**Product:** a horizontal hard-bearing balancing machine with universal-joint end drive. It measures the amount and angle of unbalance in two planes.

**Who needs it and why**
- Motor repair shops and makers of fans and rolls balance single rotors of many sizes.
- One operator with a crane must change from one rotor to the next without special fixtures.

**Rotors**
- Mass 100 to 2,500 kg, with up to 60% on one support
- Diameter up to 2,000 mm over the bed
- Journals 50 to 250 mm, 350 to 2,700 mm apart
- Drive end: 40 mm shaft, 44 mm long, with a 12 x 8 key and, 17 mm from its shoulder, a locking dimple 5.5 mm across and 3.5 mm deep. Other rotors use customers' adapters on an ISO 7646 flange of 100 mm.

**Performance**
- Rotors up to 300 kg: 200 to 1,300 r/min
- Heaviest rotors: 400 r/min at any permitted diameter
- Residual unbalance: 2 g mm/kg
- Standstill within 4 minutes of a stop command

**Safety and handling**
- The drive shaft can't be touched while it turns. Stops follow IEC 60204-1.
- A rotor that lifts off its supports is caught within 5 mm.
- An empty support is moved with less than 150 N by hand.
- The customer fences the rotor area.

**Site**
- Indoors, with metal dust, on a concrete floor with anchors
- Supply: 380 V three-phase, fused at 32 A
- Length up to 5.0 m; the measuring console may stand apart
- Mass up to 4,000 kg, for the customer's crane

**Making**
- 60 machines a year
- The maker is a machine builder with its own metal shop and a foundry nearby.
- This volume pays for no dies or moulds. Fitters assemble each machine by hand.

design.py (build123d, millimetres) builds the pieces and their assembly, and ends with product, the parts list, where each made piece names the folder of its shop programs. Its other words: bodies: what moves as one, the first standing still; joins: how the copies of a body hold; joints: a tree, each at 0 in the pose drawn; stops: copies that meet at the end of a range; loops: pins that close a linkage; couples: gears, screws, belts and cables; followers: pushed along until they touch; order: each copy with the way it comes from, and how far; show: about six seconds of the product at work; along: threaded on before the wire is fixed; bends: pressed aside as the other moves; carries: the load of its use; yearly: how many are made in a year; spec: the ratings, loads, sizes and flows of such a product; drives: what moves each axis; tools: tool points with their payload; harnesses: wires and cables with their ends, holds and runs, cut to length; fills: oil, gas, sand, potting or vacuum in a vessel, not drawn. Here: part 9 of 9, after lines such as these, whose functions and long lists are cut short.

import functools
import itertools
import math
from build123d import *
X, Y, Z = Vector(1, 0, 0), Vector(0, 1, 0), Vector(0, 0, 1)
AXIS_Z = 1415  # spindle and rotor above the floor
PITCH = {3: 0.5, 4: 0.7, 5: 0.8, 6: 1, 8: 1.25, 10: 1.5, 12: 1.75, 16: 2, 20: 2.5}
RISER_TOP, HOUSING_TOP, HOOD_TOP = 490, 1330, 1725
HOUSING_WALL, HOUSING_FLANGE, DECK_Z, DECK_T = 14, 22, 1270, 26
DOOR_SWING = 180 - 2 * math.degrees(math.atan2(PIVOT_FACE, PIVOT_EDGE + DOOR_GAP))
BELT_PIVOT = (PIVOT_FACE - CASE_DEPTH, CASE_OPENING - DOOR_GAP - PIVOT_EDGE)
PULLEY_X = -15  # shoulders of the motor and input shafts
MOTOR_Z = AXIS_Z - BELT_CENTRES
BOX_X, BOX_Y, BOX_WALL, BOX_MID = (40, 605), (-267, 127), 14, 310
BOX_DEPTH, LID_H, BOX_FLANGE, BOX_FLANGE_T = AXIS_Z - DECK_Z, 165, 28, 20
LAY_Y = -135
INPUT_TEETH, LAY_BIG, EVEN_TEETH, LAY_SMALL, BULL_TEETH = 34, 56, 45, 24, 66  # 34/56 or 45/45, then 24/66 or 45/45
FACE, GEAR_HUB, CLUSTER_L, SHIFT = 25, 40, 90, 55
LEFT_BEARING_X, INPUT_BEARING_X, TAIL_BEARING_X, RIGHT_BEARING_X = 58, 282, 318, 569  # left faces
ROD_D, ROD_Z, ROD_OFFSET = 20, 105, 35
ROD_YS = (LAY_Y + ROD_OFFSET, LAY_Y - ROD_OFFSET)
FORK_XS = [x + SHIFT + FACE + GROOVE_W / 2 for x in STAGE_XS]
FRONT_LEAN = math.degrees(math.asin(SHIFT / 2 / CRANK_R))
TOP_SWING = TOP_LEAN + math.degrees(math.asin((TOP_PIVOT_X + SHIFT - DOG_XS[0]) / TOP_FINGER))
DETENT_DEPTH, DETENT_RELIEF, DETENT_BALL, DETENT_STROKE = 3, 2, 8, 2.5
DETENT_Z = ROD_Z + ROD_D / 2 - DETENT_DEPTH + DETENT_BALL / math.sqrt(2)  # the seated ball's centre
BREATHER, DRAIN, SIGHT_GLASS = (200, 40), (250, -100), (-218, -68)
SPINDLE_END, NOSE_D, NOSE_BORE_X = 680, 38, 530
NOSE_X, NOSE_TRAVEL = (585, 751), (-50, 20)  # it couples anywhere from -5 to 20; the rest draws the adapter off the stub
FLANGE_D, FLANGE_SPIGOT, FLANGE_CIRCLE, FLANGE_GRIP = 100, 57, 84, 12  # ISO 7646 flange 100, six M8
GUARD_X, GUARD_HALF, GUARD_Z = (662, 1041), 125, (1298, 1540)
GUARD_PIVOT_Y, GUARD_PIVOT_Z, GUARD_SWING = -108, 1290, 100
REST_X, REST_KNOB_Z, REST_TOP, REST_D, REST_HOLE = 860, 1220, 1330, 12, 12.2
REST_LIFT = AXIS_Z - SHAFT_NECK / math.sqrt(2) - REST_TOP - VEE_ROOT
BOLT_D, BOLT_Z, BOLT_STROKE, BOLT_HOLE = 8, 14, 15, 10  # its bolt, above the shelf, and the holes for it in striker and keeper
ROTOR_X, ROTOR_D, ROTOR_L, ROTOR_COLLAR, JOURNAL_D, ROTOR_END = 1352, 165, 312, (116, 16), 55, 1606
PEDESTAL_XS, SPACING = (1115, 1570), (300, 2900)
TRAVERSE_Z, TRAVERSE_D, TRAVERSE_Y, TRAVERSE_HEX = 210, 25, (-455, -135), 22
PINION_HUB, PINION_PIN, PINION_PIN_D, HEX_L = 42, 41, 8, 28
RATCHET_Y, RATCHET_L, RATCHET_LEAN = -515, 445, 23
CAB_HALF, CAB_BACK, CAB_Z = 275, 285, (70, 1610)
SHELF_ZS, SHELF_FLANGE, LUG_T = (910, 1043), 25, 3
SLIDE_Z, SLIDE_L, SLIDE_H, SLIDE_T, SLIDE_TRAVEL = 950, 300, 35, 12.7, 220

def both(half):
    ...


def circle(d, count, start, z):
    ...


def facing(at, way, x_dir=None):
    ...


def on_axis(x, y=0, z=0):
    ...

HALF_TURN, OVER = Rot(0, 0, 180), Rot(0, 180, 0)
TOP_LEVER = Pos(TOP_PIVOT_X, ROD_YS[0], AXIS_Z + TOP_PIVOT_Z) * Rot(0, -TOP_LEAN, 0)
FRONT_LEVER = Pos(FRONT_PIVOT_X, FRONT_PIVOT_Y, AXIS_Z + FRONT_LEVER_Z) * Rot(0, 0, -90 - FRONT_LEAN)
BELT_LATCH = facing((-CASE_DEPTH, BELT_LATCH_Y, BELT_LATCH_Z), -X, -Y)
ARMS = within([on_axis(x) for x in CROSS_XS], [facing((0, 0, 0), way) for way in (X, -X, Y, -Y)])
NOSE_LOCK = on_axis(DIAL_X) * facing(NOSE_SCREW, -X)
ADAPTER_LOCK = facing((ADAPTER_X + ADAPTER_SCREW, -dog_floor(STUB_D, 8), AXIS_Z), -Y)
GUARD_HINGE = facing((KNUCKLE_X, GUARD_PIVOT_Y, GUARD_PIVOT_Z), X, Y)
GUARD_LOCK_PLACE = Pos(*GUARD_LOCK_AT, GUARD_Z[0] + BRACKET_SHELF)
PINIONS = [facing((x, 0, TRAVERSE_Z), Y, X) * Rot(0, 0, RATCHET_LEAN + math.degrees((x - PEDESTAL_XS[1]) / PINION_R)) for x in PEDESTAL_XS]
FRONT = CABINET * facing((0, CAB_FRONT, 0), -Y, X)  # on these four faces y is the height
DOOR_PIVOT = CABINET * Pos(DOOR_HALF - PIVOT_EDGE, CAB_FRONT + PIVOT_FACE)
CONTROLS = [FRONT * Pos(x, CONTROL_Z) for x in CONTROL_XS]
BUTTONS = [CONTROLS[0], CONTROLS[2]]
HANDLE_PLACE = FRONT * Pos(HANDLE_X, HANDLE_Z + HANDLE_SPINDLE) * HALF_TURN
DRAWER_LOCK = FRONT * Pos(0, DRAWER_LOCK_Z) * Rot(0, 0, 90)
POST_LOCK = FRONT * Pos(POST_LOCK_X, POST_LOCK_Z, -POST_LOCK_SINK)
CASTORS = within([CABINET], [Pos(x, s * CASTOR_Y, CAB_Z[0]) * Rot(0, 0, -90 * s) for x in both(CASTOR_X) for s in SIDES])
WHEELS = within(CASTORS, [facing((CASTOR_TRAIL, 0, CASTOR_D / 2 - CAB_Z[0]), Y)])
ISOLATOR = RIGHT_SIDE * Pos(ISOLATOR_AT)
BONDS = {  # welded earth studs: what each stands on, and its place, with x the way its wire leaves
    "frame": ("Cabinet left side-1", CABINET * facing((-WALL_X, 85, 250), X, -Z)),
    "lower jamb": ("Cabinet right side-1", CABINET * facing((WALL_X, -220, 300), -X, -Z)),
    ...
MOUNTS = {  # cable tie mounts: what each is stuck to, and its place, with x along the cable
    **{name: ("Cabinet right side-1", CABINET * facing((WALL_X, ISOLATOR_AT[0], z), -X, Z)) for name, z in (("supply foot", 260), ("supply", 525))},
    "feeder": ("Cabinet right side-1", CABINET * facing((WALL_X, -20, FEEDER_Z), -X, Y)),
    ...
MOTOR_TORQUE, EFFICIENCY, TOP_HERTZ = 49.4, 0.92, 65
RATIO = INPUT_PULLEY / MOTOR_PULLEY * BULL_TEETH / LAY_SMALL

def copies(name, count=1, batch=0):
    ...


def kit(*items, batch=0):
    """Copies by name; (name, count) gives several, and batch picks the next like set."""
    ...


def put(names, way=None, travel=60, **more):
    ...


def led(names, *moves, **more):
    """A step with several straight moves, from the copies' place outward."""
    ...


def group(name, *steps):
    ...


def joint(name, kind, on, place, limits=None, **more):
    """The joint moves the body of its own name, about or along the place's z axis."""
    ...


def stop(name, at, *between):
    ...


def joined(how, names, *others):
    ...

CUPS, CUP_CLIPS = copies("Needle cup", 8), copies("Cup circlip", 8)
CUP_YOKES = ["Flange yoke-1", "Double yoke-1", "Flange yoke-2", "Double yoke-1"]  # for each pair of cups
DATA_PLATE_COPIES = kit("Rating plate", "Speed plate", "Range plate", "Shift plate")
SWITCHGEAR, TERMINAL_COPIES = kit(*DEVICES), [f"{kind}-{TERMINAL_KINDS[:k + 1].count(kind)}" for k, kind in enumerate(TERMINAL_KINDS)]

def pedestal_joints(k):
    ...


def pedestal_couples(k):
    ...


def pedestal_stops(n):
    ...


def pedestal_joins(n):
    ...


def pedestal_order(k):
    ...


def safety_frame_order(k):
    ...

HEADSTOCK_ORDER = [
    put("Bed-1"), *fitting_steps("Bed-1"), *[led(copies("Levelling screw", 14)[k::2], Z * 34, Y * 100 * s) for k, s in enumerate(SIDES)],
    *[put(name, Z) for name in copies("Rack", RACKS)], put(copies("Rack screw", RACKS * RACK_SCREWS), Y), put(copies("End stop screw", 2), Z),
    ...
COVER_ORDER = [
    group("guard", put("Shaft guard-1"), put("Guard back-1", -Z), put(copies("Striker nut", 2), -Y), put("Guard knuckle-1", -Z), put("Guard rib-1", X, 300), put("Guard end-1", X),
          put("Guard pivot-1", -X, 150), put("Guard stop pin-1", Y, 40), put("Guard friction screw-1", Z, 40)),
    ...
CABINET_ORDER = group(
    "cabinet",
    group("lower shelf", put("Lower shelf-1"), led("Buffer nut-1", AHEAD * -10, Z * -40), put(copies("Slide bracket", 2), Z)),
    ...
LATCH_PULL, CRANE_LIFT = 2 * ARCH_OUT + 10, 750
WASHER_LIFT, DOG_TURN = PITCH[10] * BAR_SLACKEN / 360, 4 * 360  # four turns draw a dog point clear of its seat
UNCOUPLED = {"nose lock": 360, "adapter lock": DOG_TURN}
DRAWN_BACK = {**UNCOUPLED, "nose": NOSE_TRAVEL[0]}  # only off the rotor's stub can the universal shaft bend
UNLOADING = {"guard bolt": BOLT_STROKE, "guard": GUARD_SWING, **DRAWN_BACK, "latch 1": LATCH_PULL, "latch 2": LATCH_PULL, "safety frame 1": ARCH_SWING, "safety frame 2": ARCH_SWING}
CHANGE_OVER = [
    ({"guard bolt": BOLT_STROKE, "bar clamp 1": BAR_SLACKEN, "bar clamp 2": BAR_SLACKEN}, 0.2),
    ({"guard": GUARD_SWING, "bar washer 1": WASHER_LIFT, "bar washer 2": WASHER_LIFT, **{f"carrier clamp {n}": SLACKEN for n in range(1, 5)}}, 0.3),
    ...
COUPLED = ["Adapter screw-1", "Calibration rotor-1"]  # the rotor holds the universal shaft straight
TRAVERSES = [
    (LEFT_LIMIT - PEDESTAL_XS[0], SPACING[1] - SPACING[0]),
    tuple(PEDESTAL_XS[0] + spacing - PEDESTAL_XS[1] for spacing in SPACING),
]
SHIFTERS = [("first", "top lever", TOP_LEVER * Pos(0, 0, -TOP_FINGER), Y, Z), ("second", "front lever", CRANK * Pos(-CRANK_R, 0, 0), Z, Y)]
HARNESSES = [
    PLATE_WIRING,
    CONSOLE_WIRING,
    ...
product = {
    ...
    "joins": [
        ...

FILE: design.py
        ["Filler cover-1", "Hood-1", "snap"],
        *joined("glue", DATA_PLATE_COPIES + kit("Front apron", "Top apron"), "Hood-1"),
        *joined("weld", copies("Belt case end", 2), "Belt case front-1", "Belt case rear-1"),
        ["Switch bracket-1", "Belt case end-1", "weld"],
        *joined("press", copies("Belt case nut", 3), "Belt case front-1"),
        *joined("press", copies("Belt case nut", 3, 1), "Belt case rear-1"),
        ["Guard back-1", "Shaft guard-1", "weld"],  # spot welds
        ["Guard knuckle-1", "Shaft guard-1", "weld"],
        *joined("press", copies("Striker nut", 2), "Guard back-1"),
        ["Rest vee-1", "Shaft rest-1", "weld"],
        *joined("weld", ["Guard rib-1"], "Shaft guard-1", "Guard knuckle-1"),
        *joined("weld", ["Guard end-1"], "Shaft guard-1", "Guard back-1"),
        *joined("press", kit("Guard stop pin", "Guard pivot pin"), "Guard pivot-1"),
        ["Guard pivot pin-1", "Housing-1", "press"],
        *joined("press", kit(("Riser tenon", 2), ("Mounting dowel", 2)), "Riser-1"),
        *joined("press", copies("Mounting dowel", 2, 1), "Housing-1"),
        *joined("press", copies("Lid dowel", 2), "Gear case-1"),
        ["Input seal-1", "Input cap-1", "press"],
        ["Spindle seal-1", "Spindle cap-1", "press"],
        *joined("press", copies("Shaft bearing inner", 2), "Input shaft-1"),
        *joined("press", copies("Shaft bearing inner", 2, 1), "Layshaft-1"),
        *joined("press", kit("Tail bearing inner", "Nose bearing inner"), "Spindle-1"),
        *joined("press", kit("Fork pin", "Dog pin"), "First shift rod-1"),
        *joined("press", kit("Fork pin", "Dog pin", batch=1), "Second shift rod-1"),
        ["Tower pin-1", "Lever tower-1", "press"],
        ["Lever ball-1", "Top lever-1", "press"],
        *joined("press", kit("Crank pin", "Crank cross pin"), "Shift crank-1"),
        *[[cup, CUP_YOKES[a // 2], "press"] for a, cup in enumerate(CUPS)],
        ["Rotor key-1", "Calibration rotor-1", "press"],
        *pedestal_joins(1),
        *pedestal_joins(2),
        *[[f"Roller bearing outer-{b + 1}", f"Roller-{b // 2 + 1}", "press"] for b in range(8)],
        *joined("weld", kit("Cabinet floor", "Lower shelf", "Upper shelf", "Cabinet roof"), "Cabinet left side-1", "Cabinet right side-1"),  # spot welds
        *[[lug, shelf, "weld"] for lug, shelf in zip(copies("Hinge lug", 4), kit("Cabinet floor", "Lower shelf", "Upper shelf", "Cabinet roof"))],
        *joined("weld", copies("Plate rail", 2), "Cabinet floor-1", "Lower shelf-1"),
        *[[f"Plate rail nut-{k + 1}", f"Plate rail-{k // 2 + 1}", "press"] for k in range(4)],
        *joined("weld", copies("Slide bracket", 2), "Lower shelf-1"),
        *joined("weld", kit("Lock keeper", ("Monitor stud", 4)), "Screen door-1"),
        *joined("glue", kit("Cabinet floor", "Lower shelf"), "Lower door seal-1"),
        *joined("glue", kit("Upper shelf", "Cabinet roof"), "Screen door seal-1"),
        ["Drawer tray-1", "Drawer front-1", "weld"],
        ["Drawer pull-1", "Drawer front-1", "snap"],
        *joined("rests", kit("Keyboard", "Mouse"), "Drawer tray-1"),
        ["Filter fan-1", "Rear panel-1", "snap"],
        *joined("weld", copies("Resistor guard side", 2), "Resistor guard-1"),
        *joined("press", copies("Resistor guard nut", 4), "Rear panel-1"),
        ["Outlet filter-1", "Cabinet right side-1", "snap"],
        *joined("snap", SWITCHGEAR + copies("Rail stop", 2), "DIN rail-1"),
        *joined("snap", TERMINAL_COPIES + copies("Rail stop", 2, 1), "DIN rail-2"),
        *[[f"Duct cover-{n}", f"Duct-{n}", "snap"] for n in (1, 2, 3)],
        ["Upright duct cover-1", "Upright duct-1", "snap"],
        *[[f"Edge guard-{k + 1}", shelf, "snap"] for k, shelf in enumerate(kit("Lower shelf", "Upper shelf"))],
        *[[f"Bonding stud-{k + 1}", parent, "weld"] for k, (parent, _) in enumerate(BONDS.values())],
        *[[f"Tie mount-{k + 1}", parent, "glue"] for k, (parent, _) in enumerate(MOUNTS.values())],
        ["Buffer nut-1", "Lower shelf-1", "press"],
        *joined("press", ["Buffer nut-2", *kit(("Computer nut", 4), ("Standoff", 6))], "Upper shelf-1"),
        *joined("press", copies("Rear panel nut", 4), "Cabinet right side-1"),
        *joined("press", copies("Rear panel nut", 4, 1), "Cabinet left side-1"),
    ],
    "joints": [
        joint("spindle", "hinge", "frame", on_axis(RIGHT_BEARING_X), after={"rotor": 0}),
        joint("layshaft", "hinge", "frame", on_axis(BOX_MID, LAY_Y)),
        joint("input shaft", "hinge", "frame", on_axis(LEFT_BEARING_X)),
        joint("motor", "hinge", "frame", facing((PULLEY_X, 0, MOTOR_Z), X)),
        joint("top lever", "hinge", "frame", facing(TOP_LEVER.position, Y), (0, TOP_SWING), holds_by=["Detent ball-1", "First shift rod-1"]),
        joint("front lever", "hinge", "frame", FRONT_LEVER, (0, 2 * FRONT_LEAN), holds_by=["Detent ball-2", "Second shift rod-1"]),
        *[entry for k, (which, *_) in enumerate(SHIFTERS) for entry in (
            joint(f"{which} fork", "slide", "frame", on_axis(FORK_XS[k], ROD_YS[k], ROD_Z), (-SHIFT, 0)),
            joint(f"{which} cluster", "slide", "layshaft", on_axis(FORK_XS[k], LAY_Y), (-SHIFT, 0)),
            joint(f"{which} detent", "slide", "frame", Pos(BOX_MID, ROD_YS[k], AXIS_Z + DETENT_Z), (0, DETENT_STROKE)))],
        joint("nose", "slide", "spindle", on_axis(SPINDLE_END), NOSE_TRAVEL, holds_by=["Spindle-1", "Spindle nose-1"], after=UNCOUPLED),
        joint("nose lock", "screw", "spindle", NOSE_LOCK, (0, UNCOUPLED["nose lock"]), pitch=PITCH[8]),
        joint("first cross", "hinge", "nose", ARMS[0], both(10), holds_by=COUPLED, after=DRAWN_BACK),
        joint("universal shaft", "hinge", "first cross", ARMS[2], both(10), holds_by=COUPLED, after=DRAWN_BACK),
        joint("second cross", "hinge", "universal shaft", ARMS[6], both(10), holds_by=COUPLED, after=DRAWN_BACK),
        joint("coupling", "hinge", "second cross", ARMS[4], both(10), holds_by=COUPLED, after=DRAWN_BACK),
        joint("adapter lock", "screw", "coupling", ADAPTER_LOCK, (0, DOG_TURN), pitch=PITCH[8]),
        joint("rotor", "slide", "spindle", Pos(ROTOR_X, 0, AXIS_Z), (0, CRANE_LIFT), loose=True, after=UNLOADING),  # it lies on the rollers, the adapter turns it and a crane lifts it out
        joint("guard", "hinge", "frame", GUARD_HINGE, (0, GUARD_SWING), holds_by=["Guard friction screw-1", "Guard pivot-1"], after={"guard bolt": BOLT_STROKE}),
        joint("guard bolt", "slide", "frame", GUARD_LOCK_PLACE * facing((0, 0, BOLT_Z), -Y), (0, BOLT_STROKE)),
        joint("shaft rest", "slide", "frame", Pos(REST_X, 0, GUARD_Z[0]), (0, REST_LIFT), holds_by=["Rest screw-1", "Shaft rest-1"]),  # its screw is slackened first
        *pedestal_joints(0),
        *pedestal_joints(1),
        joint("socket", "slide", "pinion 2", facing((PEDESTAL_XS[1], TRAVERSE_Y[0], TRAVERSE_Z), -Y), (0, HEX_L + 10), loose=True),
        joint("ratchet", "hinge", "socket", PINIONS[1] * Pos(0, 0, RATCHET_Y), holds_by=["Ratchet-1", "Ratchet socket-1"]),
        joint("belt door", "hinge", "frame", facing((*BELT_PIVOT, RISER_TOP), -Z), (0, DOOR_SWING), after={"belt latch": 90}),
        joint("belt latch", "hinge", "belt door", BELT_LATCH, (0, 90)),
        joint("lower door", "hinge", "frame", DOOR_PIVOT * Pos(0, 0, CAB_Z[0]), (0, DOOR_SWING), after={"door handle": 90}),
        joint("door handle", "hinge", "lower door", HANDLE_PLACE, (0, 90)),
        joint("screen door", "hinge", "frame", DOOR_PIVOT * Pos(0, 0, SHELF_ZS[1]), (0, DOOR_SWING), after={"post lock": 90}),
        joint("post lock", "hinge", "frame", POST_LOCK, (0, 90)),
        *[joint(f"{name} button", "slide", "screen door", place * OVER, (0, travel)) for name, place, travel in zip(("power", "start", "stop"), [*BUTTONS, CONTROLS[3]], (4, 4, 5))],
        joint("isolator", "hinge", "frame", ISOLATOR, (0, 90)),

        joint("drawer", "slide", "frame", FRONT * Pos(0, SLIDE_Z), (0, SLIDE_TRAVEL), after={"drawer lock": 90}),
        joint("drawer lock", "hinge", "drawer", DRAWER_LOCK, (0, 90)),
        *[joint(f"castor {k + 1}", "hinge", "frame", place) for k, place in enumerate(CASTORS)],
        *[joint(f"castor wheel {k + 1}", "hinge", f"castor {k + 1}", place) for k, place in enumerate(WHEELS)],
    ],
    "stops": [
        stop("pedestal 1", TRAVERSES[0][0], "Clamp bar-1", "Slot stop-1"),
        stop("pedestal 2", TRAVERSES[1][0], "Pedestal base-2", "Pedestal base-1"),
        stop("pedestal 2", TRAVERSES[1][1], "Pedestal base-2", "End stop screw-1"),
        *pedestal_stops(1),
        *pedestal_stops(2),
        *[stop("nose", at, "Spindle nose-1", "Drive key-1") for at in NOSE_TRAVEL],
        *[stop("shaft rest", at, "Shaft rest-1", "Rest screw-1") for at in (0, REST_LIFT)],
        stop("guard", 0, "Guard back-1", "Guard bracket-1"),
        stop("guard", GUARD_SWING, "Guard knuckle-1", "Guard stop pin-1"),
    ],
    "loops": [entry for k, (which, lever, finger, axis, along) in enumerate(SHIFTERS) for entry in (
        {"between": [f"{which} fork", lever], "type": "slot", "at": list(finger.position), "axis": list(axis), "along": list(along)},
        {"between": [f"{which} fork", f"{which} cluster"], "type": "slot", "at": [FORK_XS[k], LAY_Y, AXIS_Z], "axis": list(X), "along": list(Z)})],
    "couples": [  # second gear; the levers bring three other pairs of ratios into mesh
        {"follows": "layshaft", "drive": "spindle", "ratio": -BULL_TEETH / LAY_SMALL, "between": ["Second cluster-1", "Bull gear-1"]},
        {"follows": "input shaft", "drive": "layshaft", "ratio": -1, "between": ["Input gear-1", "First cluster-1"]},
        {"follows": "motor", "drive": "input shaft", "between": ["Motor pulley-1", "Input pulley-1"], "belt": "V-belt-2"},
        *pedestal_couples(0),
        *pedestal_couples(1),
    ],
    "followers": [
        {"joint": "first detent", "between": ["Detent ball-1", "First shift rod-1"], "toward": -1},
        {"joint": "second detent", "between": ["Detent ball-2", "Second shift rod-1"], "toward": -1},
        *[{"joint": f"latch detent {n}", "between": [f"Latch ball-{n}", f"Latch pin-{n}"], "toward": -1} for n in (1, 2)],
    ],
    # Second gear; the first gives 257 N m, 386 at its peak, and the fourth 1500 r/min
    "drives": [{"joint": "spindle", "by": ["Motor housing-1", "Motor shaft-1"], "rated": round(MOTOR_TORQUE * RATIO * EFFICIENCY), "peak": round(1.5 * MOTOR_TORQUE * RATIO * EFFICIENCY),
                "speed": round(6 * 1450 * TOP_HERTZ / 50 / RATIO), "brake": False}],
    "tools": [{"on": f"Carrier core-{k + 1}", "at": [x, 0, AXIS_Z], "payload_kg": 1500} for k, x in enumerate(PEDESTAL_XS)],
    "carries": [{"on": copies("Roller", 2, k), "newtons": 17_700} for k in (0, 1)],  # 1800 kg on one pedestal
    "bends": [["Front apron-1", "Front lever-1"], ["Top apron-1", "Top lever-1"], ["Lower door seal-1", "Lower door-1"], ["Screen door seal-1", "Screen door-1"]],
    "harnesses": HARNESSES,
    "fills": [{"in": "Gear case-1", "of": "mineral oil", "litres": 12}],
    "order": [
        *HEADSTOCK_ORDER,
        *pedestal_order(0),
        *pedestal_order(1),
        group("rotor", put("Calibration rotor-1"), put("Rotor key-1", Z), put("Test weight-1", -Z), put("Adapter-1", -X), put("Adapter screw-1", -Y, 30)),
        led("@rotor", X * 3, Z * 500),
        *[led(name, X * 33, Vector(0, at.X, at.Y), Y * math.copysign(300, at.X)) for name, at in zip(copies("Flange screw", 6, 1), circle(FLANGE_D, 6, 30, 0))],
        *COVER_ORDER,
        *safety_frame_order(0),
        *safety_frame_order(1),
        put(kit("Ratchet", "Ratchet socket"), -Y),
        CABINET_ORDER,
        put("@cabinet", -X, 300),
    ],
    "show": [
        *[{"move": move, "seconds": seconds} for move, seconds in CHANGE_OVER],
        *[{"move": dict.fromkeys(move, 0), "seconds": seconds} for move, seconds in reversed(CHANGE_OVER)],
        {"move": {"start button": 4}, "seconds": 0.1},
        {"move": {"spindle": -1440, "start button": 0}, "seconds": 2.4, "steady": True},
    ],
    "spec": {
        "grams": 3_370_000,
        "size": [None, None, 1910],
        "loads": [{"joint": "spindle", "newton_metres": 300}],
        "work": [{"drive": lever, "by": "hand", "out": f"{which} cluster", "travel": SHIFT, "newtons": 100} for which, lever, *_ in SHIFTERS],
        "volts": 380,
        "watts": 8500,
        "flows": [{"of": "mineral oil", "bar": 0, "in": [*BREATHER, AXIS_Z + LID_H - 12], "out": [*DRAIN, DECK_Z + 14], "bore": 12}],  # filled by the breather, let out by the drain cock
        "mates": [["Bed-1", "T-slot 22"], ["Motor plate-1", "IEC 132M base"], ["Motor pulley-1", "keyed hub 38"], ["Adapter-1", "keyed hub 40"],
                  ["Calibration rotor-1", "keyed shaft 40"], ["Screen door-1", "22 hole"], ["Gear lid-1", "G1/2 port"]],
    },
}
